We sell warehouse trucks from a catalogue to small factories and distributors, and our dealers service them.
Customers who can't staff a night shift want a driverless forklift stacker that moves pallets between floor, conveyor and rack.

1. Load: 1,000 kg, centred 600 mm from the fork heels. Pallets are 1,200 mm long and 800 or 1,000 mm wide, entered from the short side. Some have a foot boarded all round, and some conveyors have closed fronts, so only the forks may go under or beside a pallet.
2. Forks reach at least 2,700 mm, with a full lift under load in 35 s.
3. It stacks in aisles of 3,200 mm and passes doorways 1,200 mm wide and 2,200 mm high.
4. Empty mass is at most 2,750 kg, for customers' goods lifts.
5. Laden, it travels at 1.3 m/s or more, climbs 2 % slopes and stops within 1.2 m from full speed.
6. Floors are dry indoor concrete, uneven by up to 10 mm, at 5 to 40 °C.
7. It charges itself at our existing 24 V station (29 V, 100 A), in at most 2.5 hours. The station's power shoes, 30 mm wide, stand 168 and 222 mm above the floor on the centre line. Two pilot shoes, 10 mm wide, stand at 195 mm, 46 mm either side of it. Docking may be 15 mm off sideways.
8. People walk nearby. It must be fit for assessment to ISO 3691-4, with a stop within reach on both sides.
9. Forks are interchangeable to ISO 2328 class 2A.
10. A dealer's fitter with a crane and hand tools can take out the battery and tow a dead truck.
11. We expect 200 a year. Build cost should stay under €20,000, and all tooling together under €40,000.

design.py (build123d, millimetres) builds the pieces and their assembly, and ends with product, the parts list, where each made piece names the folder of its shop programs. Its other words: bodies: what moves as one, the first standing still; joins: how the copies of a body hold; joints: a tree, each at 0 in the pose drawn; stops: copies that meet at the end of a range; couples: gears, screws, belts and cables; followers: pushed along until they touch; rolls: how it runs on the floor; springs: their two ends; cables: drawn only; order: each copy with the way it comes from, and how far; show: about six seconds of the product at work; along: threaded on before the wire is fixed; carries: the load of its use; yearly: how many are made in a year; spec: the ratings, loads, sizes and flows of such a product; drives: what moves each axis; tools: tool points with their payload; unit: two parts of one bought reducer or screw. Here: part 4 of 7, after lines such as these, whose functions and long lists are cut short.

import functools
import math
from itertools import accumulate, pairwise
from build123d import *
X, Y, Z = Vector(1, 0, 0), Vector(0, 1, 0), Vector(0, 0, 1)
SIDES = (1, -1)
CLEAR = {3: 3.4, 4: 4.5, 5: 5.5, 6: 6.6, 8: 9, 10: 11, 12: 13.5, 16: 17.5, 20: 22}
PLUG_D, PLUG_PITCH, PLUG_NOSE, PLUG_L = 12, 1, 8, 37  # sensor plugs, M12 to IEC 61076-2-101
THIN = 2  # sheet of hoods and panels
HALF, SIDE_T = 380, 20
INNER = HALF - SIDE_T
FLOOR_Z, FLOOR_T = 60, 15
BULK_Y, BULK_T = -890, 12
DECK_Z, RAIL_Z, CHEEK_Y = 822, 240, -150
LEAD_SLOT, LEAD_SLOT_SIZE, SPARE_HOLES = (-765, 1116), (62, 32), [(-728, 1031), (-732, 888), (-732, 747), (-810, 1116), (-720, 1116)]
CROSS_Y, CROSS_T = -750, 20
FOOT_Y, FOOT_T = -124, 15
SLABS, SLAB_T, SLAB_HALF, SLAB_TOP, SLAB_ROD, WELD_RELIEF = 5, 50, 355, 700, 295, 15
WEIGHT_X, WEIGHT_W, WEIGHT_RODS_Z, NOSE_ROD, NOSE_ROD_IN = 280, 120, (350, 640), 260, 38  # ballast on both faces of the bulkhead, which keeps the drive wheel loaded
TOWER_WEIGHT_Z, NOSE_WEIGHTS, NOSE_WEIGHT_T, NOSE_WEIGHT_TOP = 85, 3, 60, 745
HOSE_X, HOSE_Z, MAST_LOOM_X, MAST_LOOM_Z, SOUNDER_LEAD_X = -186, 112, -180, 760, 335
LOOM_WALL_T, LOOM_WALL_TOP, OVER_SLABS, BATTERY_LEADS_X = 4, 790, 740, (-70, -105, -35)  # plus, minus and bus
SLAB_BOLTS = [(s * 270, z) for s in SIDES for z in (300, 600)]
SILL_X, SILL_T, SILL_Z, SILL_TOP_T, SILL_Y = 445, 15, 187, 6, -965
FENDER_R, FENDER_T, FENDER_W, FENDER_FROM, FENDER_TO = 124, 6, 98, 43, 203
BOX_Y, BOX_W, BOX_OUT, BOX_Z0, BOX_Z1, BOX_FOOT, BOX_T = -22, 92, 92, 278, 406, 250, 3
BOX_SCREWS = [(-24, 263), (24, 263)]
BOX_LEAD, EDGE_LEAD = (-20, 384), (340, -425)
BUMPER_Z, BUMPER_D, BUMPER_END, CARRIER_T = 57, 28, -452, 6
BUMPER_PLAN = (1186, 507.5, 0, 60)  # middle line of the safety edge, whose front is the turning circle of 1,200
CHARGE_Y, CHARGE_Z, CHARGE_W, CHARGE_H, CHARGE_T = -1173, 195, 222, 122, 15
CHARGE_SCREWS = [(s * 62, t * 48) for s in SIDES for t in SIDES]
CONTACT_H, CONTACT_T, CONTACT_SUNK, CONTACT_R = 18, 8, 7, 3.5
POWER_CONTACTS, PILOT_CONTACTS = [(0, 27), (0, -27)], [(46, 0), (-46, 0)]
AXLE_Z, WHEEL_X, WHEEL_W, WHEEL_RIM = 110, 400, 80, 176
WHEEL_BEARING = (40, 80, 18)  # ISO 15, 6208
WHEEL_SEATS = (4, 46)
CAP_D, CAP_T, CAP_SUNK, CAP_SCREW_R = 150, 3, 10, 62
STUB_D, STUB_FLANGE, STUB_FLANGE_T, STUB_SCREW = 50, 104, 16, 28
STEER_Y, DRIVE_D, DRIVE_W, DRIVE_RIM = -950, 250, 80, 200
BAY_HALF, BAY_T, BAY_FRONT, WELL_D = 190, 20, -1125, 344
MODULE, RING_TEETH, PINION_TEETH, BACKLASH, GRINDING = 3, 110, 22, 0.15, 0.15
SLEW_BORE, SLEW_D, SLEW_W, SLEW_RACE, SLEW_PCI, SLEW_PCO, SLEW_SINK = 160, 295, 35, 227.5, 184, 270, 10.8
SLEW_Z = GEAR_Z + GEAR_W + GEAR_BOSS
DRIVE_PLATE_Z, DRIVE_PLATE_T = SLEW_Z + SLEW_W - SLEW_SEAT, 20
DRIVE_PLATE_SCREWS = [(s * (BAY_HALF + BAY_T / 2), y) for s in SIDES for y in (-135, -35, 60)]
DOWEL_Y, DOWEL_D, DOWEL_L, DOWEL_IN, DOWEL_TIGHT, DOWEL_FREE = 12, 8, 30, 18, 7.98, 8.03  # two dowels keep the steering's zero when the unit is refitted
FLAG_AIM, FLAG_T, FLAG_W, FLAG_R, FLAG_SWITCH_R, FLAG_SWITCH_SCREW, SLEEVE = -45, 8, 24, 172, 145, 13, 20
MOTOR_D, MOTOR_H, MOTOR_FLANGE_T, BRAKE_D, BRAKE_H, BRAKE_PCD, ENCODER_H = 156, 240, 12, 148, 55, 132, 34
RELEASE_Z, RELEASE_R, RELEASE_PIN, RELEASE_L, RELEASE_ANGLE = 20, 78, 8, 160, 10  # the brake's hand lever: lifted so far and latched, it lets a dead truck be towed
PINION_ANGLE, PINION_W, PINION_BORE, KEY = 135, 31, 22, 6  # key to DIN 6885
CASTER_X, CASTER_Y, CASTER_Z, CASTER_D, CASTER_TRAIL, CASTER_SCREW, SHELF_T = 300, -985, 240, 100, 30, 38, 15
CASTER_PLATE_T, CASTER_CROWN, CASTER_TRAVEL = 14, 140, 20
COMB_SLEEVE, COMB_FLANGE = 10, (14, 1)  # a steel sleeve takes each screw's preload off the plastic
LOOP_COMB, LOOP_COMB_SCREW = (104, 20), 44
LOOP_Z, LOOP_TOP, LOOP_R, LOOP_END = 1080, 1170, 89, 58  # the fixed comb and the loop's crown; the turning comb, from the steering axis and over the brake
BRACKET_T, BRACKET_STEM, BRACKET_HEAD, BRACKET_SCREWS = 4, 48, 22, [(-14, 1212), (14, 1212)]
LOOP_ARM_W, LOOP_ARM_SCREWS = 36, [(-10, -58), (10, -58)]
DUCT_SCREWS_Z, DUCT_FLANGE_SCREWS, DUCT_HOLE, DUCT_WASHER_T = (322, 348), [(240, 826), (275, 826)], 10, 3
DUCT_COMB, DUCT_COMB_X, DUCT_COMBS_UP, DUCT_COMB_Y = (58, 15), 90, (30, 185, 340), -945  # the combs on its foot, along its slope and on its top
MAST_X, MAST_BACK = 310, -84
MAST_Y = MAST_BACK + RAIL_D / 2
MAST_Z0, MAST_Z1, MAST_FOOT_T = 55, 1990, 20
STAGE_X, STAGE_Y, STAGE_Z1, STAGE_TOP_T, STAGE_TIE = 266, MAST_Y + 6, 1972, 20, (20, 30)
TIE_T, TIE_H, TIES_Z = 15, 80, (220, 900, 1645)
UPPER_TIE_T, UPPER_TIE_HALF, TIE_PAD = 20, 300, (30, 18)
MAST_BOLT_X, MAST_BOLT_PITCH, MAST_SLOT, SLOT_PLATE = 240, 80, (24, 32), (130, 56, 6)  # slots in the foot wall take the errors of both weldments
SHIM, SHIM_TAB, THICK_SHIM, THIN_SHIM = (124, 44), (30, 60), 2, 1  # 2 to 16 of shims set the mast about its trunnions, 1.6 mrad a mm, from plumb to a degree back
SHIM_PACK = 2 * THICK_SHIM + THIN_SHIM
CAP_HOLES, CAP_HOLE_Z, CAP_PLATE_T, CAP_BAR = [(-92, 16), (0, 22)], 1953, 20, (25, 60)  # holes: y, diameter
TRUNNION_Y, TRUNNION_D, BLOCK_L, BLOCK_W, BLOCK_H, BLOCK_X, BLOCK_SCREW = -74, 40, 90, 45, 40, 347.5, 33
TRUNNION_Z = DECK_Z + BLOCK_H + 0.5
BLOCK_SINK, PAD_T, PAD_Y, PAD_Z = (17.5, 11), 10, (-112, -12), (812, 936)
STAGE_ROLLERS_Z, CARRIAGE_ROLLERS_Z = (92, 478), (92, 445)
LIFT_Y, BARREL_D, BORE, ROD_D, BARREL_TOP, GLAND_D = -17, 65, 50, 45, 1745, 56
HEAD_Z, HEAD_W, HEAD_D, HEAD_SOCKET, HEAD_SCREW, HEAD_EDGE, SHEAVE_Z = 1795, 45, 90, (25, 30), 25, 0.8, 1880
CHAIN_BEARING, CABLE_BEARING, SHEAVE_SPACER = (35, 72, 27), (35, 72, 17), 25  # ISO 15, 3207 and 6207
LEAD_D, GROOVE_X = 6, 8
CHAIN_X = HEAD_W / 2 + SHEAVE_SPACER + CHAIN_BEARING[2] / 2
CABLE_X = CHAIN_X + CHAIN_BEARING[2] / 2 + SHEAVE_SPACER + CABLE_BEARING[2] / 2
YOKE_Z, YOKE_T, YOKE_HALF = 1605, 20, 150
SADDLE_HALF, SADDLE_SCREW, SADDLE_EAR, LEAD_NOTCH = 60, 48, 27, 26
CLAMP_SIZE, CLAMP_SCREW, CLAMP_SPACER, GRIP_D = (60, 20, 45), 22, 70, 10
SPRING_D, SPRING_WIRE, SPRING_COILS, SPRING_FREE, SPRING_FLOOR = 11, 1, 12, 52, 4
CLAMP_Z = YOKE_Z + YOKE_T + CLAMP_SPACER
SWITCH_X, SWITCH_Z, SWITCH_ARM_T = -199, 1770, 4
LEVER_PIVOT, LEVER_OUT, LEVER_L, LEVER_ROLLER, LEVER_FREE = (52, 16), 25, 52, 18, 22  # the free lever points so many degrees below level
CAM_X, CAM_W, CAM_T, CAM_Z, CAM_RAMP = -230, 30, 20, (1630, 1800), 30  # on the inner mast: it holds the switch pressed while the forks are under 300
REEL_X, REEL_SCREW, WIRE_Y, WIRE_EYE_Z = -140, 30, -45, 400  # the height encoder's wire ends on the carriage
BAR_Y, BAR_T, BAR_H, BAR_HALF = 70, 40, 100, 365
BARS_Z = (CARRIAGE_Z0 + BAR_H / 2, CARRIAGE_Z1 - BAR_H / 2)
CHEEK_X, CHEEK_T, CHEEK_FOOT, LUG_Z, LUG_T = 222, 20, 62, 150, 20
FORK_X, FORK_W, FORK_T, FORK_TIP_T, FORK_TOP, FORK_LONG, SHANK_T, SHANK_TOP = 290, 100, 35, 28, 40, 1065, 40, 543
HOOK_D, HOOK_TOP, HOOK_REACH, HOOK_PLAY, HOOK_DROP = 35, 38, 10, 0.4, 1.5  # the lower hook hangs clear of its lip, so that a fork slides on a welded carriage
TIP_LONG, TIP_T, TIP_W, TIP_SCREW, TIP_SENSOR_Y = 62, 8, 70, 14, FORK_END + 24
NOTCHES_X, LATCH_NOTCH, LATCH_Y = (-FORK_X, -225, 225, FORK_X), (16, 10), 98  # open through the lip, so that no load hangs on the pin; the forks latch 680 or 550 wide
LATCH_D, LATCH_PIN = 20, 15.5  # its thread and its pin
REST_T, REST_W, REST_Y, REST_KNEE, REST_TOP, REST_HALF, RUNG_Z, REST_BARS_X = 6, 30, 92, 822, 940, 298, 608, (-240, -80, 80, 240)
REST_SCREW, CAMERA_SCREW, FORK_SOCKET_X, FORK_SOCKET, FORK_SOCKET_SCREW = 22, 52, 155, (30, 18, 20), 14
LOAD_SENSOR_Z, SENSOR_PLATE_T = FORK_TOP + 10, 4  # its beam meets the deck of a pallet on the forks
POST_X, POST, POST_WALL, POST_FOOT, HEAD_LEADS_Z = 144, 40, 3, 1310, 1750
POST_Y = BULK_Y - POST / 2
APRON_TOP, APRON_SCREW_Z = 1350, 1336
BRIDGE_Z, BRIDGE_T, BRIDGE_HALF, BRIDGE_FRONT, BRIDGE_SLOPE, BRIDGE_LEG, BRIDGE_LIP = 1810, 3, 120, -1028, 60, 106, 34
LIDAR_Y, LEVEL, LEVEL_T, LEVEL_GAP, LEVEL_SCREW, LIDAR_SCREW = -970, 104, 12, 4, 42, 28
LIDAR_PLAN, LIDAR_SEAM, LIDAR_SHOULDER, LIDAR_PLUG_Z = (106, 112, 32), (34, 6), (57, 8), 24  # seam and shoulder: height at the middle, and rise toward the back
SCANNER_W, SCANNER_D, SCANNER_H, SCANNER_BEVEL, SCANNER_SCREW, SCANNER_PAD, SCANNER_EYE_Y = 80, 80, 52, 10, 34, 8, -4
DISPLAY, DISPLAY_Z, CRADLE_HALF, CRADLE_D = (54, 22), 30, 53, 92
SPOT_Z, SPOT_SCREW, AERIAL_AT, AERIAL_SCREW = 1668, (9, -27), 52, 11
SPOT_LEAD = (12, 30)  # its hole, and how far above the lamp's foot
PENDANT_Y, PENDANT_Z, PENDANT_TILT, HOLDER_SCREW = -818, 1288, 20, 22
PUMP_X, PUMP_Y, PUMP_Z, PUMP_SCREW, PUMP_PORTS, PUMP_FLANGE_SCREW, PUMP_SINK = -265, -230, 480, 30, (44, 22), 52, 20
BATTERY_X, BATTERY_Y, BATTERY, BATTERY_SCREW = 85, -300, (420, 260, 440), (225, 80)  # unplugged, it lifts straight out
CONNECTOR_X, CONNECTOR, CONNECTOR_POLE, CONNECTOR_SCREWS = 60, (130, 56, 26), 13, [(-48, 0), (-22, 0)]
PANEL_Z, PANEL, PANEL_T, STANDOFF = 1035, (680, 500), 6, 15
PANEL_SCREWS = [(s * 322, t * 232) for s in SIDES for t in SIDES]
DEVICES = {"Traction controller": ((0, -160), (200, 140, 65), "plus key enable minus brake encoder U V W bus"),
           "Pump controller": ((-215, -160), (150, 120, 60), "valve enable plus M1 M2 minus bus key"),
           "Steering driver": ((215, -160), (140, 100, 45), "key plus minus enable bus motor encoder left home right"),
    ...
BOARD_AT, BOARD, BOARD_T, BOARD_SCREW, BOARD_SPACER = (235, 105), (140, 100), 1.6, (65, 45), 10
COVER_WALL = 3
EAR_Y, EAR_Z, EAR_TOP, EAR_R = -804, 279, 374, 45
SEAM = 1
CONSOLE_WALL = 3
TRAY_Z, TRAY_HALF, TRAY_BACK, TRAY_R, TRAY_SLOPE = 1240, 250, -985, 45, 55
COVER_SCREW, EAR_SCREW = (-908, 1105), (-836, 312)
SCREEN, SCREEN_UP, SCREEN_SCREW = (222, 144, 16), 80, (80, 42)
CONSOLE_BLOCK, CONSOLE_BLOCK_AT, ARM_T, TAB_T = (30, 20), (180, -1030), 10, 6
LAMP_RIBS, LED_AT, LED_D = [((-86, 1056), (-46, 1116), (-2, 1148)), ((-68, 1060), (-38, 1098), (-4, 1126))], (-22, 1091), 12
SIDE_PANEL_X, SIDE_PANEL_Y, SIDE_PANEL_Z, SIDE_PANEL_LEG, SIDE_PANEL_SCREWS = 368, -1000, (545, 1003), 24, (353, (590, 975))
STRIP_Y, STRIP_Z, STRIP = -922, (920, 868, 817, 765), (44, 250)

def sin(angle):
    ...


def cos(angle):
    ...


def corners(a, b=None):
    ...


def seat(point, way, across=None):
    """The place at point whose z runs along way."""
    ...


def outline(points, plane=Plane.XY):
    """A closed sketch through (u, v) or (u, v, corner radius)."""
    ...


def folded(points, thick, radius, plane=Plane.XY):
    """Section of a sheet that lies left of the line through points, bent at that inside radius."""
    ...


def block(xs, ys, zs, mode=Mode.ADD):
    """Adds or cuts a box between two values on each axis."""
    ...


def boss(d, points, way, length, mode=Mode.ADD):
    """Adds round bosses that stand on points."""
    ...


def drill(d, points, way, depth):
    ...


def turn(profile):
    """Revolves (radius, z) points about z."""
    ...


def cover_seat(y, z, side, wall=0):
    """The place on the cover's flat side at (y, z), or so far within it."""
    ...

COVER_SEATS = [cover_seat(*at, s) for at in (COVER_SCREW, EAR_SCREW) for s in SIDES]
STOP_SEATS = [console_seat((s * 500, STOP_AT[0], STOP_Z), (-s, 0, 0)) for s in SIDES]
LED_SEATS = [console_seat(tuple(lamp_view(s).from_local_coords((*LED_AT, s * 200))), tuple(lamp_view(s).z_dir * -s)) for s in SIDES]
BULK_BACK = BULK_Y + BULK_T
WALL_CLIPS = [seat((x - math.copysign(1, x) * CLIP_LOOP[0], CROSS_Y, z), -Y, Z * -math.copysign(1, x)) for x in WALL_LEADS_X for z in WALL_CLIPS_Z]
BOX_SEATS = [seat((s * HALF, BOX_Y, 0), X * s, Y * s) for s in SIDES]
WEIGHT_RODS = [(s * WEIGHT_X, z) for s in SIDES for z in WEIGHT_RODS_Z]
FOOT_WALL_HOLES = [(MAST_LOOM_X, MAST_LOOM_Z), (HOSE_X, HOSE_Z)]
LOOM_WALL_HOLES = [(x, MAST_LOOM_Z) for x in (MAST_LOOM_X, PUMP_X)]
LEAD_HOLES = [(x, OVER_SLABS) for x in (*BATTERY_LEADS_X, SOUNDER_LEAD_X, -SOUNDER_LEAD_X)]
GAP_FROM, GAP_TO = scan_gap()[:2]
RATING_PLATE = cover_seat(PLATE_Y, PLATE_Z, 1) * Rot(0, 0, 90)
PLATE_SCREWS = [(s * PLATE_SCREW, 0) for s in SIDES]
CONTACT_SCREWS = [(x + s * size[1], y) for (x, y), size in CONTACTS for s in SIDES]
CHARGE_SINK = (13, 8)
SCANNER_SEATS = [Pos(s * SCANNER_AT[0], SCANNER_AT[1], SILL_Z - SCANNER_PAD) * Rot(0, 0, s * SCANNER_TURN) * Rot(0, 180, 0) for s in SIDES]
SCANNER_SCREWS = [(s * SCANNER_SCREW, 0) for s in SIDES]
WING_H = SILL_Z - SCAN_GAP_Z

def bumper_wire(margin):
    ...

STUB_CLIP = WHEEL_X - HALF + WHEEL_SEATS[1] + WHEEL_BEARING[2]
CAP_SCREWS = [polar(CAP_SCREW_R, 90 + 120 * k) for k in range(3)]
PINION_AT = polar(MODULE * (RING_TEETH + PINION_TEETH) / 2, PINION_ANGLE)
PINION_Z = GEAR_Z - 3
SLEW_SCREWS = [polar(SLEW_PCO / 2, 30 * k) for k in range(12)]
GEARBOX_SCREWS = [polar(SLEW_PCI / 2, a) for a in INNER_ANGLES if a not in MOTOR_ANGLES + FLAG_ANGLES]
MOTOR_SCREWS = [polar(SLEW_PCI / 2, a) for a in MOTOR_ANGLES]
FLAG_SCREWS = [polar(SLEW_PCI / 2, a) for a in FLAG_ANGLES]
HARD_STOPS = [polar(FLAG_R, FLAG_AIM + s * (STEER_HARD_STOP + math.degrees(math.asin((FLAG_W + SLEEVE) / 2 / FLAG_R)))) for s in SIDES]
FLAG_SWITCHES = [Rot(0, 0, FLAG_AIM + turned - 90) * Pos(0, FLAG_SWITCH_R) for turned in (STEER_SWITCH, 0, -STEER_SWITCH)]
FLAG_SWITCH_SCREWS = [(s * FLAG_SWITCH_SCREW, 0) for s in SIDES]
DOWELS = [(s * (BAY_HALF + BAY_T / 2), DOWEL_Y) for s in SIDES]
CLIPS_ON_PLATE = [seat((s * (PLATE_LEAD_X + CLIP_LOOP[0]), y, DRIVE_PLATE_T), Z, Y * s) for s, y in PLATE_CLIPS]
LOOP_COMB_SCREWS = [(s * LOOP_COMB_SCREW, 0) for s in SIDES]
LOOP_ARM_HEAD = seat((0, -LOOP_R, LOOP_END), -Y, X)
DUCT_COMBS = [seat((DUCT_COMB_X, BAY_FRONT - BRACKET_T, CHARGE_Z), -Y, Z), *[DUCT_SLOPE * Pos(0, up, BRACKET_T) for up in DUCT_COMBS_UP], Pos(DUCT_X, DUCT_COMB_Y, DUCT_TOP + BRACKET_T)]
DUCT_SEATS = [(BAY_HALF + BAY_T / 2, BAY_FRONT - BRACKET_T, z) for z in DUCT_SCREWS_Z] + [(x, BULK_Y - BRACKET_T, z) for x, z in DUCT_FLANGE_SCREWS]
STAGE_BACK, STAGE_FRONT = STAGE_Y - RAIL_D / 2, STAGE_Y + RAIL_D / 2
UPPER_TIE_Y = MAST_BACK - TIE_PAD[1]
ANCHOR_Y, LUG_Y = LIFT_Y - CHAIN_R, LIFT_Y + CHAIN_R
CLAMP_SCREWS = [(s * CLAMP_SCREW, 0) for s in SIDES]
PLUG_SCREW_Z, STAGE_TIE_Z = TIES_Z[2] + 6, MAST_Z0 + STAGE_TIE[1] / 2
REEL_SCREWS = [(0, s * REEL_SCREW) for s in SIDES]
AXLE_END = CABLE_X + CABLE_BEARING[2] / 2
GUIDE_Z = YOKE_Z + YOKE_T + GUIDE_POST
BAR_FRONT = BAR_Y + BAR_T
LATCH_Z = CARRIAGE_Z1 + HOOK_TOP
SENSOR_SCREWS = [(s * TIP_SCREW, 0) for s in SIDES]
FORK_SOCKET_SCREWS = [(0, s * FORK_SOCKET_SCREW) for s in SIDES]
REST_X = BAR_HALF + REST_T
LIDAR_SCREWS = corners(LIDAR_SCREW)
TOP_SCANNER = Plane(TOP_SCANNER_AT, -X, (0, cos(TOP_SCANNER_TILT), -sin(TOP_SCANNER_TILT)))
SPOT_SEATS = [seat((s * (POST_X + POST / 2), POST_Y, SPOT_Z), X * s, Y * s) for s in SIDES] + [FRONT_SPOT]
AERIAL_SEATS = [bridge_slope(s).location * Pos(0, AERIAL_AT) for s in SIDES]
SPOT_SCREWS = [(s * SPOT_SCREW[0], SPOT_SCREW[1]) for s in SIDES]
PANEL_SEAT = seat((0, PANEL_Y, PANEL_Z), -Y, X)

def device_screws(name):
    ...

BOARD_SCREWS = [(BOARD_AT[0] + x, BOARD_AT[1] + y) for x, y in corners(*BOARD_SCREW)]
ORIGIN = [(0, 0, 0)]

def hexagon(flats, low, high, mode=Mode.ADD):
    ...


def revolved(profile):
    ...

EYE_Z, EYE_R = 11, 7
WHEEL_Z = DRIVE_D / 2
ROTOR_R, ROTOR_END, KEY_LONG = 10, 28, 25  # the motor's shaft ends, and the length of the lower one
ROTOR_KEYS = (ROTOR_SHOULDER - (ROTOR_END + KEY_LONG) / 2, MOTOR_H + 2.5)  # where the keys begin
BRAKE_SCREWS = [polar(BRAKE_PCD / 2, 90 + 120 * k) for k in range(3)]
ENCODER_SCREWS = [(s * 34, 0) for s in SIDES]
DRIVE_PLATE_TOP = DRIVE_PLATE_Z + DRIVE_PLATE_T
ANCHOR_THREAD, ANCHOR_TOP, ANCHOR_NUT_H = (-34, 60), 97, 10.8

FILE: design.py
def plug_socket(place):
    """Cuts the socket for a plug that sits at place."""
    drill(PLUG_D, [place.position], -place.z_axis.direction, PLUG_NOSE + 2)


FORK_PLUG, SCANNER_PLUG, LIDAR_PLUG = seat((FORK_SOCKET[0] / 2, 0, FORK_SOCKET[2] / 2), X), seat((0, SCANNER_D / 2, SCANNER_H / 2), Y), seat((0, LIDAR_PLAN[1] / 2, LIDAR_PLUG_Z), Y)


def flanged_box(size, holes, d, flange, foot=4):
    """A housing that stands on z = 0, on a flange with screw holes."""
    with BuildPart() as unit:
        with BuildSketch():
            RectangleRounded(*flange, 3)
        extrude(amount=foot)
        with BuildSketch():
            RectangleRounded(*size[:2], 4)
        extrude(amount=size[2])
        drill(CLEAR[d], [(*p, 0) for p in holes], Z, size[2])
    return unit.part


def make_limit_switch():
    with BuildPart() as switch:
        add(flanged_box((38, 72, 30), [(s * 10, s * 26) for s in SIDES], 4, (38, 72)))
        for s in SIDES:
            extrude(outline([(s * 14, 30), (s * 19, 30), (s * 19, 23)], Plane.XZ), 36, both=True, mode=Mode.SUBTRACT)
        block((-15, 15), (36, 66), (2, 30))
        add(seat((0, -36, 15), -Y) * revolved([(0, 0), (9, 0), (9, 7), (7, 7), (4.5, 16), (0, 16)]))
        boss(16, [(0, *LEVER_PIVOT)], -X, LEVER_OUT)
        drill(8, [(-LEVER_OUT, *LEVER_PIVOT)], X, 20)
    return switch.part


def make_switch_lever():
    """About its shaft z; the roller is at the end of x."""
    with BuildPart() as lever:
        with BuildSketch(), Locations((LEVER_L / 2, 0)):
            SlotCenterToCenter(LEVER_L, 12)
        extrude(amount=3)
        boss(7.9, ORIGIN, -Z, 20)
        boss(LEVER_ROLLER, [(LEVER_L, 0, 3)], Z, 8)
    return lever.part


WIRE_X = CHEEK_T - CHEEK_X + EYE_Z
REEL_AXIS, REEL_OUTLET = WIRE_Y - MAST_BACK, 52


def make_height_encoder():
    """Foot, drum and encoder; the wire leaves along y."""
    wire = REEL_X - WIRE_X
    with BuildPart() as reel:
        block((-22, wire + 7), (-38, 38), (0, 4))
        boss(72, [(wire + 7, 0, REEL_AXIS)], -X, 30)
        boss(46, [(wire + 7, 0, REEL_AXIS)], -X, wire + 29)
        boss(10, [(wire, 0, REEL_AXIS)], Y, REEL_OUTLET)
        drill(CLEAR[5], [(*p, 0) for p in REEL_SCREWS], Z, 4)
    return reel.part


def make_camera():
    with BuildPart() as camera:
        add(flanged_box((86, 30, 32), [(s * CAMERA_SCREW, 0) for s in SIDES], 5, (2 * CAMERA_SCREW + 16, 30)))
        drill(14, [(x, 15, 18) for x in (-26, 0, 26)], -Y, 2)
    return camera.part


def make_steering_switch():
    return flanged_box((16, 26, 12), FLAG_SWITCH_SCREWS, 4, (2 * FLAG_SWITCH_SCREW + 10, 26))


def make_tip_sensor():
    return flanged_box((38, 20, 14), SENSOR_SCREWS, 3, (38, 20))


def make_fork_socket():
    with BuildPart() as socket:
        add(flanged_box(FORK_SOCKET, FORK_SOCKET_SCREWS, 4, (FORK_SOCKET[0], 2 * FORK_SOCKET_SCREW + 10)))
        plug_socket(FORK_PLUG)
    return socket.part

def make_fork_latch():
    tip, pin, r = 2 - HOOK_TOP - LATCH_NOTCH[1], LATCH_PIN / 2, LATCH_D / 2
    return revolved([(0, tip), (pin - 1, tip), (pin, tip + 1), (pin, -18), (r, -18), (r, 0), (r + 1, 0), (r + 1, 12), (0, 12)])


def scanner_face(mode):
    """The display and the small window between it and the base."""
    y, (wide, high) = -SCANNER_D / 2, DISPLAY
    block((-wide / 2, wide / 2), (y, y + 1), (DISPLAY_Z - high / 2, DISPLAY_Z + high / 2), mode)
    block((-7, 7), (y, y + 1), (DISPLAY_Z - high / 2 - 14, DISPLAY_Z - high / 2), mode)


def make_scanner():
    x, y, bevel = SCANNER_W / 2, SCANNER_D / 2, SCANNER_BEVEL
    with BuildPart() as scanner:
        extrude(outline([(-x, y, 5), (x, y, 5), (x, bevel - y, 5), (x - bevel, -y, 5), (bevel - x, -y, 5), (-x, bevel - y, 5)]), SCANNER_H)
        scanner_face(Mode.SUBTRACT)
        drill(5, [(*p, 0) for p in SCANNER_SCREWS], Z, 12)
        plug_socket(SCANNER_PLUG)
    return scanner.part


def make_scanner_window():
    with BuildPart() as window, Locations((0, SCANNER_EYE_Y, SCANNER_H)):
        add(revolved([(0, 0), (25, 0), (33, 42), (36, 42), (36, 47, 2), (0, 47)]))
    return window.part


def make_scanner_display():
    """With its eight lamps, its key and its service port."""
    y = -SCANNER_D / 2
    with BuildPart() as display:
        scanner_face(Mode.ADD)
        drill(3, [(s * x, y, DISPLAY_Z + z) for s in SIDES for x in (9, 18) for z in (-4, 4)], Y, 0.5)
        drill(7, [(0, y, DISPLAY_Z), (0, y, DISPLAY_Z - DISPLAY[1] / 2 - 7)], Y, 0.5)
    return display.part


def lidar_tier(plan, low, high):
    """A part of the lidar's body between two planes, each (height, rise toward the back)."""
    with BuildPart() as tier:
        with BuildSketch():
            RectangleRounded(*plan)
        extrude(amount=80)
        for (z, rise), keep in ((low, Keep.TOP), (high, Keep.BOTTOM)):
            split(bisect_by=Plane((0, 0, z), z_dir=(0, -sin(rise), cos(rise))), keep=keep)
    return tier.part


def make_lidar():
    with BuildPart() as lidar:
        with BuildSketch():
            RectangleRounded(76, 76, 10)
        extrude(amount=12)
        add(lidar_tier(LIDAR_PLAN, (12, 0), LIDAR_SEAM))
        drill(5, [(*p, 0) for p in LIDAR_SCREWS], Z, 12)
        plug_socket(LIDAR_PLUG)
    return lidar.part


def make_lidar_housing():
    with BuildPart() as housing:
        add(lidar_tier(LIDAR_PLAN, LIDAR_SEAM, LIDAR_SHOULDER))
        add(lidar_tier((98, 104, 36), LIDAR_SHOULDER, (72, 0)))
        fillet(housing.edges().group_by(Axis.Z)[-1], 4)
        for x in (6, 17):
            block((x - 3, x + 3), (-LIDAR_PLAN[1] / 2, 1 - LIDAR_PLAN[1] / 2), (35, 42), Mode.SUBTRACT)  # status lamps
    return housing.part


def make_lidar_head():
    return revolved([(0, 72), (25, 72), (23, 127), (0, 127)])


def make_lidar_window():
    return revolved([(36, 72), (38, 72), (33, 127), (31, 127)])


def make_lidar_cap():
    return revolved([(0, 127), (45, 127), (45, 130), (40, 133), (0, 133)])


SPOT_AIM = Pos(0, 18, 58) * Rot(50, 0, 0)


def make_spot_lamp():
    with BuildPart() as lamp:
        extrude(outline([(-16, -35, 4), (16, -35, 4), (16, 10, 4), (-16, 10, 4)]), 4)
        extrude(outline([(-12, 4), (8, 4), (20, 40), (0, 44)], Plane.YZ), 8, both=True)
        add(SPOT_AIM * revolved([(0, -30), (24, -30, 18), (32, 4), (32, 10), (31, 10), (31, 11), (32, 11), (32, 20, 2), (27, 20), (27, 18), (29, 18), (29, 16), (0, 16)]))
        boss(8, [(-11, 3, 20)], X, 22)  # the screw that it swivels on
        drill(CLEAR[3], [(*p, 0) for p in SPOT_SCREWS], Z, 4)
    return lamp.part


def make_spot_lens():
    return revolved([(0, 16), (29, 16), (29, 18), (27, 18), (27, 20), (16, 24), (0, 25)])


def make_aerial():
    with BuildPart() as aerial:
        add(flanged_box((12, 26, 24), [(s * AERIAL_SCREW, 0) for s in SIDES], 3, (34, 30), 5))
        boss(13, [(0, 16, 17)], (0, -cos(13), sin(13)), 140)
    return aerial.part


def make_stop_button():
    return revolved([(0, -47), (10.5, -47), (10.5, -13), (11, -13), (11, 0), (18, 0), (18, 9), (15, 11), (0, 11)])


def make_stop_head():
    return revolved([(0, 11), (10, 11), (10, 17), (21, 17), (21, 30, 3), (16, 35, 3), (0, 36)])


def panel_device(face):
    return revolved([(0, -40), (10.5, -40), (10.5, -14), (11, -14), (11, 0), *face])


def make_start_button():
    return panel_device([(15, 0), (15, 7), (13, 9), (10, 9), (10, 6), (0, 6)])


def make_service_socket():
    with BuildPart() as socket:
        add(panel_device([(13, 0), (13, 2), (0, 2)]))
        block((-13, 13), (-16, 16), (0, 5))
        block((-7, 7), (-6, 6), (-6, 5), Mode.SUBTRACT)
        boss(5, [(s * 9.5, -s * 12, 5) for s in SIDES], Z, 1.5)  # the insert's two screws
    return socket.part


def make_key_switch():
    with BuildPart() as switch:
        add(panel_device([(15, 0), (15, 7), (13, 9), (0, 9)]))
        extrude(outline([(-4, 9), (4, 9), (11, 32, 5), (-11, 32, 5)], Plane.YZ), 1.2, both=True)
    return switch.part


GLASS, SCREEN_SEAM = (160, 92), 7


def make_screen():
    with BuildPart() as screen:
        with BuildSketch():
            RectangleRounded(*SCREEN[:2], 8)
        extrude(amount=SCREEN[2])
        chamfer(screen.edges().group_by(Axis.Z)[-1], 2)
        with BuildSketch(Plane.XY.offset(SCREEN_SEAM)):
            RectangleRounded(*SCREEN[:2], 8)
            RectangleRounded(SCREEN[0] - 2 * SEAM, SCREEN[1] - 2 * SEAM, 8 - SEAM, mode=Mode.SUBTRACT)
        extrude(amount=SEAM, mode=Mode.SUBTRACT)
        with Locations((0, 0, SCREEN[2])):
            Box(*GLASS, 4, mode=Mode.SUBTRACT)
        drill(4, [(*p, 0) for p in corners(*SCREEN_SCREW)], Z, 10)
    return screen.part


def make_screen_glass():
    with BuildPart() as glass, Locations((0, 0, SCREEN[2] - 1.25)):
        Box(*GLASS, 1.5)
    return glass.part


def make_lamp_module():
    return revolved([(0, -22), (LED_D / 2, -22), (LED_D / 2, 0.05), (7.5, 0.05), (7.5, 2), (4, 4), (0, 4.2)])


PENDANT_HEAD = Pos(0, -12, 0) * Rot(PENDANT_TILT, 0, 0) * Pos(0, 52, BRIDGE_T)
PENDANT_GRIP = (-129, 64)  # its lower end and its middle, from the holder
PENDANT_STOP = (-12, 14)


def make_pendant():
    end, middle = PENDANT_GRIP
    with BuildPart() as pendant:
        with BuildSketch(Plane(PENDANT_HEAD)):
            RectangleRounded(94, 90, 5)
        extrude(amount=80)
        with BuildSketch(Plane.XZ.offset(-end)), Locations((0, middle)):
            RectangleRounded(42, 38, 9)
        extrude(amount=end + 15)
        extrude(folded([(-6, 20), (-92, 22), (end, middle - 18)], 8, 6, Plane.YZ), 14, both=True)
        with Locations(*[PENDANT_HEAD * seat((s * 16, 45, 36), Y) for s in SIDES]):
            Cylinder(8, 12, mode=Mode.SUBTRACT)  # the wells of its housing's screws
        with Locations(PENDANT_HEAD * Pos(0, 0, 80)):
            Box(82, 78, 28, mode=Mode.SUBTRACT)
        with Locations(PENDANT_HEAD * Pos(0, 0, 67)):
            Box(86, 82, 2, mode=Mode.SUBTRACT)  # groove for the keypad's edge
        with Locations(PENDANT_HEAD * Pos(*PENDANT_STOP, 66)):
            Cylinder(11, 40, mode=Mode.SUBTRACT)  # room for the stop button's contact block
    return pendant.part


def make_pendant_keypad():
    with BuildPart() as keypad:
        block((-43, 43), (-41, 41), (66, 68))
        boss(22, [(24, 18, 68), (-18, -20, 68)], Z, 6)
        boss(12, [(-18, -20, 68)], Z, 12)
        boss(8, [(x, y, 68) for x in (8, 26) for y in (-6, -18, -30)], Z, 4)
        drill(16, [(*PENDANT_STOP, 66)], Z, 2)
    return keypad.part


def make_pendant_stop():
    return revolved([(0, 46), (11, 46), (11, 66), (8, 66), (8, 68), (10, 68), (10, 74), (15, 74), (15, 84, 4), (0, 85)])


def make_sounder():
    with BuildPart() as sounder:
        block((-34, 34), (BOX_FOOT + 3, 350), (0, 2))
        block((-30, 30), (292, 350), (0, 44))
        drill(36, [(0, 292, 23)], Y, 6)
        drill(CLEAR[6], [(*p, 0) for p in BOX_SCREWS], Z, 2)
    return sounder.part


def make_safety_edge():
    with BuildPart() as edge:
        path = Wire(bumper_wire(0).edges().sort_by(Axis.Y)[:-1])
        with BuildSketch(Plane(path @ 0, z_dir=path % 0)):
            Circle(BUMPER_D / 2)
        sweep(path=path)
        boss(BUMPER_D + 4, [(s * BUMPER_PLAN[1], BUMPER_END, 0) for s in SIDES], -Y, 22)
        extrude(Face(bumper_wire(0).moved(Pos(0, 0, -CARRIER_T / 2))), CARRIER_T, dir=Z, mode=Mode.SUBTRACT)
    return edge.part


BATTERY_POSTS = {"plus": (160, -90), "minus": (110, -90), "bus": (BATTERY_LEADS_X[2] - BATTERY_X, -90)}


def make_battery():
    with BuildPart() as battery:
        add(flanged_box(BATTERY, corners(*BATTERY_SCREW), 8, (2 * BATTERY_SCREW[0] + 24, BATTERY[1]), 5))
        boss(22, [(*p, BATTERY[2]) for p in BATTERY_POSTS.values()], Z, 14)
        for s in SIDES:
            extrude(folded([(60, BATTERY[2]), (60, BATTERY[2] + 40), (-60, BATTERY[2] + 40), (-60, BATTERY[2])], 8, 6, Plane.YZ.offset(s * (BATTERY[0] / 2 - 30))), 8, both=True)
    return battery.part


def connector_half(side):
    """The socket lies at -x and is screwed down; the plug's tongue goes into it."""
    long, wide, high = CONNECTOR
    with BuildPart() as half:
        block((0, side * long / 2), (-wide / 2, wide / 2), (0, high))
        chamfer(half.edges().filter_by(Axis.X).group_by(Axis.Z)[-1], 4)
        block((-14, 0), (5 - wide / 2, wide / 2 - 5), (5, high - 5), Mode.ADD if side > 0 else Mode.SUBTRACT)
        if side < 0:
            drill(CLEAR[6], [(*p, 0) for p in CONNECTOR_SCREWS], Z, high)
    return half.part


MANIFOLD_FRONT, MANIFOLD_H, VALVE_Z = -75, 80, 18
PUMP_PORT, GAUGE_PORT = [(PUMP_PORTS[0], MANIFOLD_FRONT, s * PUMP_PORTS[1]) for s in (-1, 1)]
TANK, TANK_NECK, TANK_WALL = (126, 190, 340), 18, 3
SUCTION_L = TANK_NECK + TANK[2] - TANK_WALL - 12  # at full lift 85 of oil still stand over the pipe's mouth


def make_pump_manifold():
    """Gear pump, relief valve and check valve, about the motor's axis."""
    with BuildPart() as manifold:
        block((-62, 62), (MANIFOLD_FRONT, FOOT_Y - FOOT_T - PUMP_Y), (-MANIFOLD_H / 2, MANIFOLD_H / 2))
        boss(64, [(0, 0, -MANIFOLD_H / 2)], -Z, 85)
        boss(14, [(0, 0, -MANIFOLD_H / 2)], -Z, SUCTION_L)
        boss(22, [PUMP_PORT], -Y, 22)
        drill(14, [GAUGE_PORT], Y, 14)
        drill(20, [(0, MANIFOLD_FRONT, VALVE_Z)], Y, 32)
        drill(CLEAR[8], [(*p, -MANIFOLD_H / 2) for p in corners(PUMP_FLANGE_SCREW)], Z, MANIFOLD_H)
        for d, depth in ((CLEAR[10], 200), (17.5, PUMP_SINK)):
            drill(d, [(s * PUMP_SCREW, MANIFOLD_FRONT, 0) for s in SIDES], Y, depth)
    return manifold.part


PUMP_STUDS = [(s * 22, 0, 220) for s in SIDES]


def pump_flange(thick, hole):
    with BuildSketch() as flange:
        RectangleRounded(124, 124, 8)
        Circle(59, mode=Mode.SUBTRACT)
        with Locations(*corners(PUMP_FLANGE_SCREW)):
            Circle(hole / 2, mode=Mode.SUBTRACT)
    return Solid.extrude(flange.face(), Z * thick)


def make_pump_motor():
    with BuildPart() as motor:
        turn([(0, 0), (60, 0), (60, 190), (56, 190), (56, 220, 12), (0, 220)])
        add(pump_flange(10, CLEAR[8]))
        boss(14, PUMP_STUDS, Z, 10)
    return motor.part


def make_oil_tank():
    with BuildPart() as tank:
        for wall, mode in ((0, Mode.ADD), (TANK_WALL, Mode.SUBTRACT)):
            with BuildSketch(Plane.XY.offset(-TANK_NECK - wall)), Locations((0, (TANK[0] - TANK[1]) / 2)):
                RectangleRounded(TANK[0] - 2 * wall, TANK[1] - 2 * wall, 40 - wall)
            extrude(amount=2 * wall - TANK[2], mode=mode)
            boss(122 - 2 * wall, ORIGIN, -Z, TANK_NECK + wall, mode)
        add(pump_flange(-12, 8))
        boss(36, [(-26, -100, -TANK_NECK)], Z, 28)  # filler and breather
    return tank.part


def make_lowering_valve():
    return revolved([(0, -28), (10, -28), (10, 0), (12, 0), (12, 6), (17, 6), (17, 40, 3), (0, 40)])


GAUGE_L = 50


def make_pressure_sensor():
    with BuildPart() as sensor:
        boss(14, ORIGIN, -Z, 11)
        hexagon(19, 0, 12)
        boss(18, ORIGIN, Z, GAUGE_L)
    return sensor.part


def terminals(name):
    """Studs and keyed sockets on a device's face, in one row or two."""
    at, (width, high, deep), tags = DEVICES[name]
    count = len(tags.split())
    rows = (0,) if count < 10 else (11, -11)
    return [(width * ((k + 0.5) * len(rows) / count - 0.5), y, deep) for y in rows for k in range(count // len(rows))]


def device(name):
    width, high, deep = DEVICES[name][1]
    with BuildPart() as unit:
        add(flanged_box((width, high, deep), device_screws(name), 4, (width + 28, high)))
        boss(13, terminals(name), Z, 8)
        if high > 80:
            with Locations(*[(0, s * y, deep) for s in SIDES for y in range(26, high // 2 - 6, 10)]):
                Box(width - 16, 4, 12, mode=Mode.SUBTRACT)
    return unit.part


def make_board_spacer():
    with BuildPart() as piece:
        hexagon(5.5, 0, BOARD_SPACER)
        boss(3, ORIGIN, -Z, 6)
        drill(3, [(0, 0, BOARD_SPACER)], -Z, 7)
    return piece.part


# ---------------------------------------------------------------- Places

def pair(x, y=0, z=0):
    return [Pos(s * x, y, z) for s in SIDES]


def outward(x, y, z):
    """Right and left, with z pointing away from the middle."""
    return [seat((s * x, y, z), X * s, Y * s) for s in SIDES]


def upon(places, points, z=0):
    """Places on each of these, whose z points the same way."""
    return [place * Pos(*p, z) for place in places for p in points]


def under(places, points, z=0):
    return [place * FLIP for place in upon(places, points, z)]


def along(way, points):
    return [seat(p, way) for p in points]


def at_mast_foot(y):
    """Right and left, about a pair of the mast's bolts, with x pointing away from the middle and y up."""
    return [seat((s * MAST_BOLT_X, y, TIES_Z[0]), Y * -s, X * s) for s in SIDES]


HERE, FLIP = Pos(), Rot(180, 0, 0)
LOOM_WALL_FRONT = CROSS_Y + (CROSS_T - LOOM_WALL_T) / 2
SLAB_END = CROSS_Y + CROSS_T + SLAB_T * SLABS
STEER = Pos(0, STEER_Y)
MOTOR = STEER * Pos(0, 0, SLEW_Z + SLEW_W)
BRAKE, BRAKE_TOP = MOTOR * Pos(0, 0, MOTOR_H), MOTOR * Pos(0, 0, MOTOR_H + BRAKE_H)
BRAKE_LEVER = BRAKE * Pos(0, 0, RELEASE_Z)
LOOM_BRACKET = seat((0, BULK_Y - BRACKET_T, LOOP_Z), -Y, X)
LOOP_COMBS = [LOOM_BRACKET, BRAKE_TOP * LOOP_ARM_HEAD]
DRIVE_WHEEL = STEER * seat((0, 0, WHEEL_Z), X, Y)
PINION = STEER * Pos(*PINION_AT) * Rot(0, 0, PINION_ANGLE * (1 + RING_TEETH / PINION_TEETH) + 180 + 180 / PINION_TEETH)
STEER_MOTOR = STEER * Pos(*PINION_AT, DRIVE_PLATE_TOP)
FLAG = MOTOR * Pos(0, 0, MOTOR_FLANGE_T + SLEEVE)
CONNECTOR_SEAT = Pos(CONNECTOR_X, SLAB_END - SLAB_T / 2, SLAB_TOP)
NOSE_END = BULK_Y - NOSE_WEIGHT_T * NOSE_WEIGHTS
WHEELS = outward(WHEEL_X, 0, AXLE_Z)
CASTERS = pair(CASTER_X, CASTER_Y)
CHARGE = seat((0, CHARGE_Y, CHARGE_Z), -Y, X)
PUMP = Pos(PUMP_X, PUMP_Y, PUMP_Z)
VALVE = PUMP * seat((0, MANIFOLD_FRONT, VALVE_Z), -Y)
GAUGE = PUMP * seat(GAUGE_PORT, -Y)
CYLINDER = Pos(0, LIFT_Y)
BALLS = [CYLINDER * Pos(0, 0, MAST_Z0), CYLINDER * Pos(0, 0, HEAD_Z) * FLIP]
BACKREST_SIDES = outward(REST_X, REST_Y, BARS_Z[1])
ROLLERS = [p for z in STAGE_ROLLERS_Z for p in outward(STAGE_X, MAST_Y, z)] + [p for z in CARRIAGE_ROLLERS_Z for p in outward(CHEEK_X, STAGE_Y, z)]
ANCHORS = pair(CHAIN_X, ANCHOR_Y, YOKE_Z) + pair(CHAIN_X, LUG_Y, LUG_Z)
TENSIONERS, CLAMPS = pair(CABLE_X, ANCHOR_Y, CLAMP_Z), pair(CABLE_X, LUG_Y, LUG_Z + LUG_T + CLAMP_SPACER)
WIRE_EYE = seat((WIRE_X - EYE_Z, WIRE_Y, WIRE_EYE_Z), X, Y)
SWITCH_ARM = seat((SWITCH_X, UPPER_TIE_Y - UPPER_TIE_T, TIES_Z[2]), -Y, X)
LIMIT_SWITCH = SWITCH_ARM * Pos(0, SWITCH_Z - TIES_Z[2], SWITCH_ARM_T)
LEVER_AT = (LIMIT_SWITCH * Pos(-LEVER_OUT - 0.2, *LEVER_PIVOT)).position
LEVER_PRESSED = math.degrees(math.acos((STAGE_BACK - CAM_T - LEVER_ROLLER / 2 - LEVER_AT.Y) / LEVER_L))
LEVER = seat(LEVER_AT, -X, Y * cos(LEVER_PRESSED) - Z * sin(LEVER_PRESSED))
REEL = seat((REEL_X, MAST_BACK, TIES_Z[0]), Y, -X)
CAMERA = Pos(0, BAR_Y + BAR_T / 2, BARS_Z[0] + BAR_H / 2)
LOAD_SENSOR = seat((0, BAR_FRONT + SENSOR_PLATE_T, LOAD_SENSOR_Z), Y, -X)
FORK_SOCKETS = [CAMERA * Pos(s * FORK_SOCKET_X) * Rot(0, 0, 90 - 90 * s) for s in SIDES]
TIP_SENSORS = [p * FLIP for p in pair(FORK_X, TIP_SENSOR_Y, FORK_TOP - TIP_T)]
LIDAR_BASE = Pos(0, LIDAR_Y, BRIDGE_Z)
LIDAR_TABLE = LIDAR_BASE * Pos(0, 0, LEVEL_T + LEVEL_GAP)
LIDAR = LIDAR_TABLE * Pos(0, 0, LEVEL_T)
SCANNERS = [*SCANNER_SEATS, TOP_SCANNER.location]
STRIP_SEATS = [seat((SIDE_PANEL_X + THIN, STRIP_Y, z), X, Y) for z in STRIP_Z]
BOARD_SEAT = PANEL_SEAT * Pos(*BOARD_AT, BOARD_SPACER)
BLOCK_Z = TRAY_Z - CONSOLE_WALL - CONSOLE_BLOCK[1]
TRUNNION_BLOCKS = [seat((s * BLOCK_X, TRUNNION_Y, TRUNNION_Z), X * way, Y * way) * Rot(0, 0, turned) for turned, way in ((180, 1), (0, 1)) for s in SIDES]
LAYOUT = {
    "Side plate": [Pos(INNER), Pos(-HALF)],
    "Bay wall": pair(BAY_HALF + BAY_T / 2),
    "Caster shelf": [Pos(CASTER_X, CASTER_Y, CASTER_Z), Pos(-CASTER_X, CASTER_Y, CASTER_Z + SHELF_T) * Rot(0, 180, 0)],
    "Trunnion seat": pair(BLOCK_X, TRUNNION_Y, DECK_Z),
    "Skirt spacer": pair(HALF + 10, EAR_Y),
    "Sill wall": pair(SILL_X - SILL_T / 2),
    "Sill top": [Pos(0, 0, SILL_Z), Pos(0, 0, SILL_Z + SILL_TOP_T) * Rot(0, 180, 0)],
    "Scanner wing": [Pos(0, 0, SILL_Z - WING_H / 2) * Rot(0, a, 0) for a in (0, 180)],
    "Scanner flank": [Pos(0, 0, SILL_Z - WING_H / 2) * Rot(0, a, 0) for a in (0, 180)],
    "Scanner recess": [Plane((s * (GAP_FROM.X + GAP_TO.X) / 2, (GAP_FROM.Y + GAP_TO.Y) / 2), (GAP_TO.X - GAP_FROM.X, s * (GAP_TO.Y - GAP_FROM.Y)), Z).location for s in SIDES],
    "Fender": pair(HALF + FENDER_W / 2, 0, AXLE_Z),
    "Cover tab": [cover_seat(*COVER_SCREW, s, COVER_WALL) * Rot(0, 0, 90 - 90 * s) for s in SIDES],
    "Ear boss": [cover_seat(*EAR_SCREW, s, COVER_WALL) * FLIP for s in SIDES],
    "Console arm": pair(*CONSOLE_BLOCK_AT, BLOCK_Z),
    "Counterweight": [Pos(0, CROSS_Y + CROSS_T + SLAB_T * k) for k in range(SLABS)],
    "Slab rod": along(Y, [(x, CROSS_Y + SLAB_ROD, z) for x, z in SLAB_BOLTS]),
    "Slab washer": along(Y, [(x, SLAB_END, z) for x, z in SLAB_BOLTS]) + along(-Y, [(x, NOSE_END, z) for x, z in WEIGHT_RODS]),
    "Slab nut": along(Y, [(x, SLAB_END + 3, z) for x, z in SLAB_BOLTS]) + along(-Y, [(x, NOSE_END - 3, z) for x, z in WEIGHT_RODS]),
    "Tower weight": pair(WEIGHT_X, BULK_BACK),
    "Nose weight": [p for k in range(NOSE_WEIGHTS) for p in pair(WEIGHT_X, BULK_Y - NOSE_WEIGHT_T * k)],
    "Nose rod": along(-Y, [(x, BULK_BACK + NOSE_ROD_IN - NOSE_ROD, z) for x, z in WEIGHT_RODS]),
    "Dowel": upon([STEER], DOWELS, DRIVE_PLATE_Z - DOWEL_IN),
    "Stub axle": outward(HALF, 0, AXLE_Z),
    "Wheel hub": WHEELS, "Load tyre": WHEELS,
    "Wheel bearing inner": [p * Pos(0, 0, z) for p in WHEELS for z in WHEEL_SEATS],
    "Wheel bearing outer": [p * Pos(0, 0, z) for p in WHEELS for z in WHEEL_SEATS],
    "Wheel spacer": [p * Pos(0, 0, WHEEL_SEATS[0] + WHEEL_BEARING[2]) for p in WHEELS],
    "Circlip": outward(HALF + STUB_CLIP, 0, AXLE_Z),
    "Wheel cap": [p * Pos(0, 0, WHEEL_W - CAP_SUNK) for p in WHEELS],
    "Key": [PINION * Pos(PINION_BORE / 2, 0, PINION_Z + 3.5), *[MOTOR * Pos(ROTOR_R, 0, z) for z in ROTOR_KEYS]],
    "Drive plate washer": upon([STEER], DRIVE_PLATE_SCREWS, DRIVE_PLATE_TOP),
    "Caster plate": CASTERS, "Caster ram": CASTERS, "Caster fork": CASTERS,
    "Caster wheel": [p * seat((0, -CASTER_TRAIL, CASTER_D / 2), X) for p in CASTERS],
    "Cap plate": pair(MAST_X + CAP_PLATE_T / 2),
    "Tie pad": pair(UPPER_TIE_HALF - TIE_PAD[0] / 2, MAST_BACK, TIES_Z[2]),
    "Trunnion pad": pair(MAST_X + PAD_T / 2),
    "Trunnion": outward(MAST_X, TRUNNION_Y, TRUNNION_Z),
    "Trunnion block": TRUNNION_BLOCKS,
    "Plug washer": outward(MAST_X, MAST_Y, PLUG_SCREW_Z),
    "Thick shim": at_mast_foot(FOOT_Y + THICK_SHIM / 2) + at_mast_foot(FOOT_Y + SHIM_PACK - THICK_SHIM / 2),
    "Thin shim": at_mast_foot(FOOT_Y + SHIM_PACK / 2),
    "Slot plate": [seat((s * MAST_BOLT_X, FOOT_Y - FOOT_T, TIES_Z[0]), -Y, X) for s in SIDES],
    "Ball washer": BALLS, "Ball seat": BALLS,
    "Loop comb": LOOP_COMBS,
    "Guard comb": DUCT_COMBS,
    "Loop comb sleeve": upon(LOOP_COMBS, LOOP_COMB_SCREWS),
    "Guard comb sleeve": DUCT_COMBS,
    "Guard washer": along(-Y, DUCT_SEATS),
    "Lead clip": [seat((INNER, *SPARE_HOLES[0]), -X, -Y), *WALL_CLIPS, *[STEER * Pos(0, 0, DRIVE_PLATE_Z) * p for p in CLIPS_ON_PLATE]],
    "Backrest washer": upon(BACKREST_SIDES, [(0, -REST_SCREW)]),
    "Roller stud": ROLLERS, "Roller": ROLLERS, "Roller guide": ROLLERS,
    "Sheave spacer": outward(HEAD_W / 2, LIFT_Y, SHEAVE_Z) + outward(CHAIN_X + CHAIN_BEARING[2] / 2, LIFT_Y, SHEAVE_Z),
    "Chain sheave": outward(CHAIN_X, LIFT_Y, SHEAVE_Z),
    "Cable sheave": outward(CABLE_X, LIFT_Y, SHEAVE_Z),
    "Chain bearing inner": outward(CHAIN_X - CHAIN_BEARING[2] / 2, LIFT_Y, SHEAVE_Z),
    "Chain bearing outer": outward(CHAIN_X - CHAIN_BEARING[2] / 2, LIFT_Y, SHEAVE_Z),
    "Cable bearing inner": outward(CABLE_X - CABLE_BEARING[2] / 2, LIFT_Y, SHEAVE_Z),
    "Cable bearing outer": outward(CABLE_X - CABLE_BEARING[2] / 2, LIFT_Y, SHEAVE_Z),
    "End washer": outward(AXLE_END, LIFT_Y, SHEAVE_Z),
    "Sheave guard": [Pos(0, LIFT_Y, SHEAVE_Z) * Rot(0, 0, 90 - 90 * s) for s in SIDES],
    "Chain anchor": ANCHORS,
    "Anchor nut": [p * FLIP for p in ANCHORS] + [p * Pos(0, 0, YOKE_T) for p in ANCHORS] + [p * FLIP * Pos(0, 0, ANCHOR_NUT_H) for p in ANCHORS],
    "Clamp spacer": upon(CLAMPS, CLAMP_SCREWS, -CLAMP_SPACER),
    "Cable clamp": CLAMPS,
    "Tension block": TENSIONERS,
    "Tension spring": upon(TENSIONERS, CLAMP_SCREWS, SPRING_FLOOR),
    "Guide post": upon(TENSIONERS, CLAMP_SCREWS, -CLAMP_SPACER),
    "Guide screw": upon(TENSIONERS, CLAMP_SCREWS, GUIDE_Z - CLAMP_Z),
    "Roller cheek": pair(CHEEK_X - CHEEK_T / 2),
    "Chain lug": [Pos(CHAIN_X, LUG_Y, LUG_Z), Pos(-CHAIN_X, LUG_Y, LUG_Z + LUG_T) * Rot(0, 180, 0)],
    "Fork": pair(FORK_X),
    "Fork latch": pair(FORK_X, LATCH_Y, LATCH_Z),
    "Fork socket": FORK_SOCKETS,
    "Sensor plug": [p * SCANNER_PLUG for p in SCANNERS] + [p * FORK_PLUG for p in FORK_SOCKETS] + [LIDAR * LIDAR_PLUG],
    "Tip sensor": TIP_SENSORS,
    "Backrest bar": [Pos(x, REST_Y, RUNG_Z + REST_T) for x in REST_BARS_X],
    "Post": [Pos(s * POST_X, POST_Y) * Rot(0, 0, 90 - 90 * s) for s in SIDES],

    "Hanger": pair(CRADLE_HALF + BRIDGE_T / 2),
    "Level spacer": upon([LIDAR_BASE], corners(LEVEL_SCREW), LEVEL_T),
    "Level nut": upon([LIDAR], corners(LEVEL_SCREW)),
    "Scanner": SCANNERS, "Scanner window": SCANNERS, "Scanner display": SCANNERS,
    "Scanner shim": SCANNER_SEATS,
    "Spot lamp": SPOT_SEATS,
    "Spot lens": [p * SPOT_AIM for p in SPOT_SEATS],
    "Aerial": AERIAL_SEATS,
    "Box plate": BOX_SEATS, "Side box": BOX_SEATS,
    "Sounder": [p * Pos(0, 0, BOX_T) for p in BOX_SEATS],
    "Power contact": upon([CHARGE], POWER_CONTACTS, CHARGE_T - CONTACT_SUNK),
    "Pilot contact": upon([CHARGE], PILOT_CONTACTS, CHARGE_T - CONTACT_SUNK),
    "Standoff": under([PANEL_SEAT], PANEL_SCREWS, -PANEL_T),
    "Board spacer": upon([PANEL_SEAT], BOARD_SCREWS),
    "Service socket": STRIP_SEATS[1:3],
    "Panel nut": [p * Pos(0, 0, -2 * THIN) * FLIP for p in STRIP_SEATS] + [p * Pos(0, 0, -CONSOLE_WALL) * FLIP for p in STOP_SEATS],
    "Stop button": STOP_SEATS, "Stop head": STOP_SEATS,
    "Console block": pair(*CONSOLE_BLOCK_AT, BLOCK_Z),
    "Lamp module": LED_SEATS,
    "Cover washer": COVER_SEATS,
    "Steering sleeve": upon([MOTOR], FLAG_SCREWS, MOTOR_FLANGE_T) + upon([STEER], HARD_STOPS, DRIVE_PLATE_TOP),
    "Steering switch": [STEER * Pos(0, 0, DRIVE_PLATE_TOP) * p for p in FLAG_SWITCHES],
    "Clamp washer": upon(CLAMPS, CLAMP_SCREWS, CLAMP_SIZE[2]),
    "Contact sleeve": upon([CHARGE], CONTACT_SCREWS),
    "Contact washer": under([CHARGE], CONTACT_SCREWS),
    "Charging washer": upon([CHARGE], CHARGE_SCREWS, CHARGE_T - CHARGE_SINK[1]),
    "Wall bush": along(-Y, [(x, FOOT_Y - FOOT_T, z) for x, z in FOOT_WALL_HOLES] + [(x, LOOM_WALL_FRONT, z) for x, z in LOOM_WALL_HOLES]),
    "Side bush": [p * FLIP for p in outward(INNER, BOX_Y + BOX_LEAD[0], BOX_LEAD[1])]
                 + along(-Y, [(s * SOUNDER_LEAD_X, FOOT_Y - FOOT_T, BOX_LEAD[1]) for s in SIDES]) + along(-Z, [(*EDGE_LEAD, FLOOR_Z)]),
    "Spot bush": upon(SPOT_SEATS[:2], [(0, SPOT_LEAD[1])]),
    "Thin bush": [p * FLIP for p in outward(POST_X - POST / 2, POST_Y, HEAD_LEADS_Z)] + along(-Y, [(x, LOOM_WALL_FRONT, z) for x, z in LEAD_HOLES]),
    "Post plug": pair(POST_X, POST_Y, POST_FOOT),
    "Lead grip": under(TENSIONERS + CLAMPS, [(s * GROOVE_X, 0) for s in SIDES]),
}
# name: standard, thread, length, and the places of the faces that bear on the work. Grade 8.8 or better; those in metal get medium thread locker.
SCREWS = {
    "Axle screw": ("ISO4762", 12, 35, under(outward(INNER, 0, AXLE_Z), corners(STUB_SCREW))),
    "Cap screw": ("ISO7380", 5, 12, upon(LAYOUT["Wheel cap"], CAP_SCREWS, CAP_T)),
    "Caster screw": ("ISO4762", 8, 25, under(CASTERS, corners(CASTER_SCREW), CASTER_Z - CASTER_PLATE_T)),
    "Slewing screw": ("ISO4762", 10, 40, under([STEER], SLEW_SCREWS, SLEW_Z + SLEW_SINK)),
    "Gearbox screw": ("ISO4762", 10, 70, upon([MOTOR], GEARBOX_SCREWS, -SLEW_SINK)),
    "Motor screw": ("ISO4762", 10, 90, upon([MOTOR], MOTOR_SCREWS, MOTOR_FLANGE_T)),
    "Flag screw": ("ISO4762", 10, 120, upon([FLAG], FLAG_SCREWS, FLAG_T)),
    "Stop screw": ("ISO4762", 10, 35, upon([STEER], HARD_STOPS, DRIVE_PLATE_TOP + SLEEVE)),
    "Steering switch screw": ("ISO4762", 4, 12, upon(LAYOUT["Steering switch"], FLAG_SWITCH_SCREWS, 4)),
    "Bracket screw": ("ISO4762", 6, 12, along(-Y, [(x, BULK_Y - BRACKET_T, z) for x, z in BRACKET_SCREWS])),
    "Loop arm screw": ("ISO4762", 5, 12, upon([BRAKE_TOP], LOOP_ARM_SCREWS, BRACKET_T)),
    "Loop comb screw": ("ISO7380", 6, 25, upon(LOOP_COMBS, LOOP_COMB_SCREWS, LOOP_COMB[1] + COMB_FLANGE[1])),
    "Guard comb screw": ("ISO7380", 6, 20, upon(DUCT_COMBS, [(0, 0)], DUCT_COMB[1] + COMB_FLANGE[1])),
    "Guard screw": ("ISO4762", 6, 16, upon(LAYOUT["Guard washer"], [(0, 0)], DUCT_WASHER_T)),
    "Clip screw": ("ISO7380", 6, 12, upon(LAYOUT["Lead clip"], [(0, 0)], 1.5)),
    "Connector screw": ("ISO4762", 6, 35, upon([CONNECTOR_SEAT], CONNECTOR_SCREWS, CONNECTOR[2])),
    "Load sensor screw": ("ISO4762", 3, 18, upon([LOAD_SENSOR], SENSOR_SCREWS, 14)),
    "Sensor plate screw": ("ISO4762", 5, 12, upon([LOAD_SENSOR * Pos(0, BARS_Z[0] - LOAD_SENSOR_Z)], SENSOR_SCREWS)),
    "Socket screw": ("ISO4762", 4, 12, upon(FORK_SOCKETS, FORK_SOCKET_SCREWS, 4)),
    "Yoke screw": ("ISO4762", 8, 40, along(Y, [(s * SADDLE_SCREW, LIFT_Y + SADDLE_EAR, YOKE_Z + YOKE_T / 2) for s in SIDES])),
    "Plate screw": ("ISO7380", 3, 6, upon([RATING_PLATE], PLATE_SCREWS, 1)),
    "Apron screw": ("ISO7380", 5, 6, outward(POST_X + POST / 2 + THIN, POST_Y, APRON_SCREW_Z)),
    "Brake screw": ("ISO4762", 6, 65, upon([MOTOR], BRAKE_SCREWS, MOTOR_H + BRAKE_H)),
    "Encoder screw": ("ISO4762", 3, 8, upon([MOTOR], ENCODER_SCREWS, MOTOR_H + BRAKE_H + 2)),
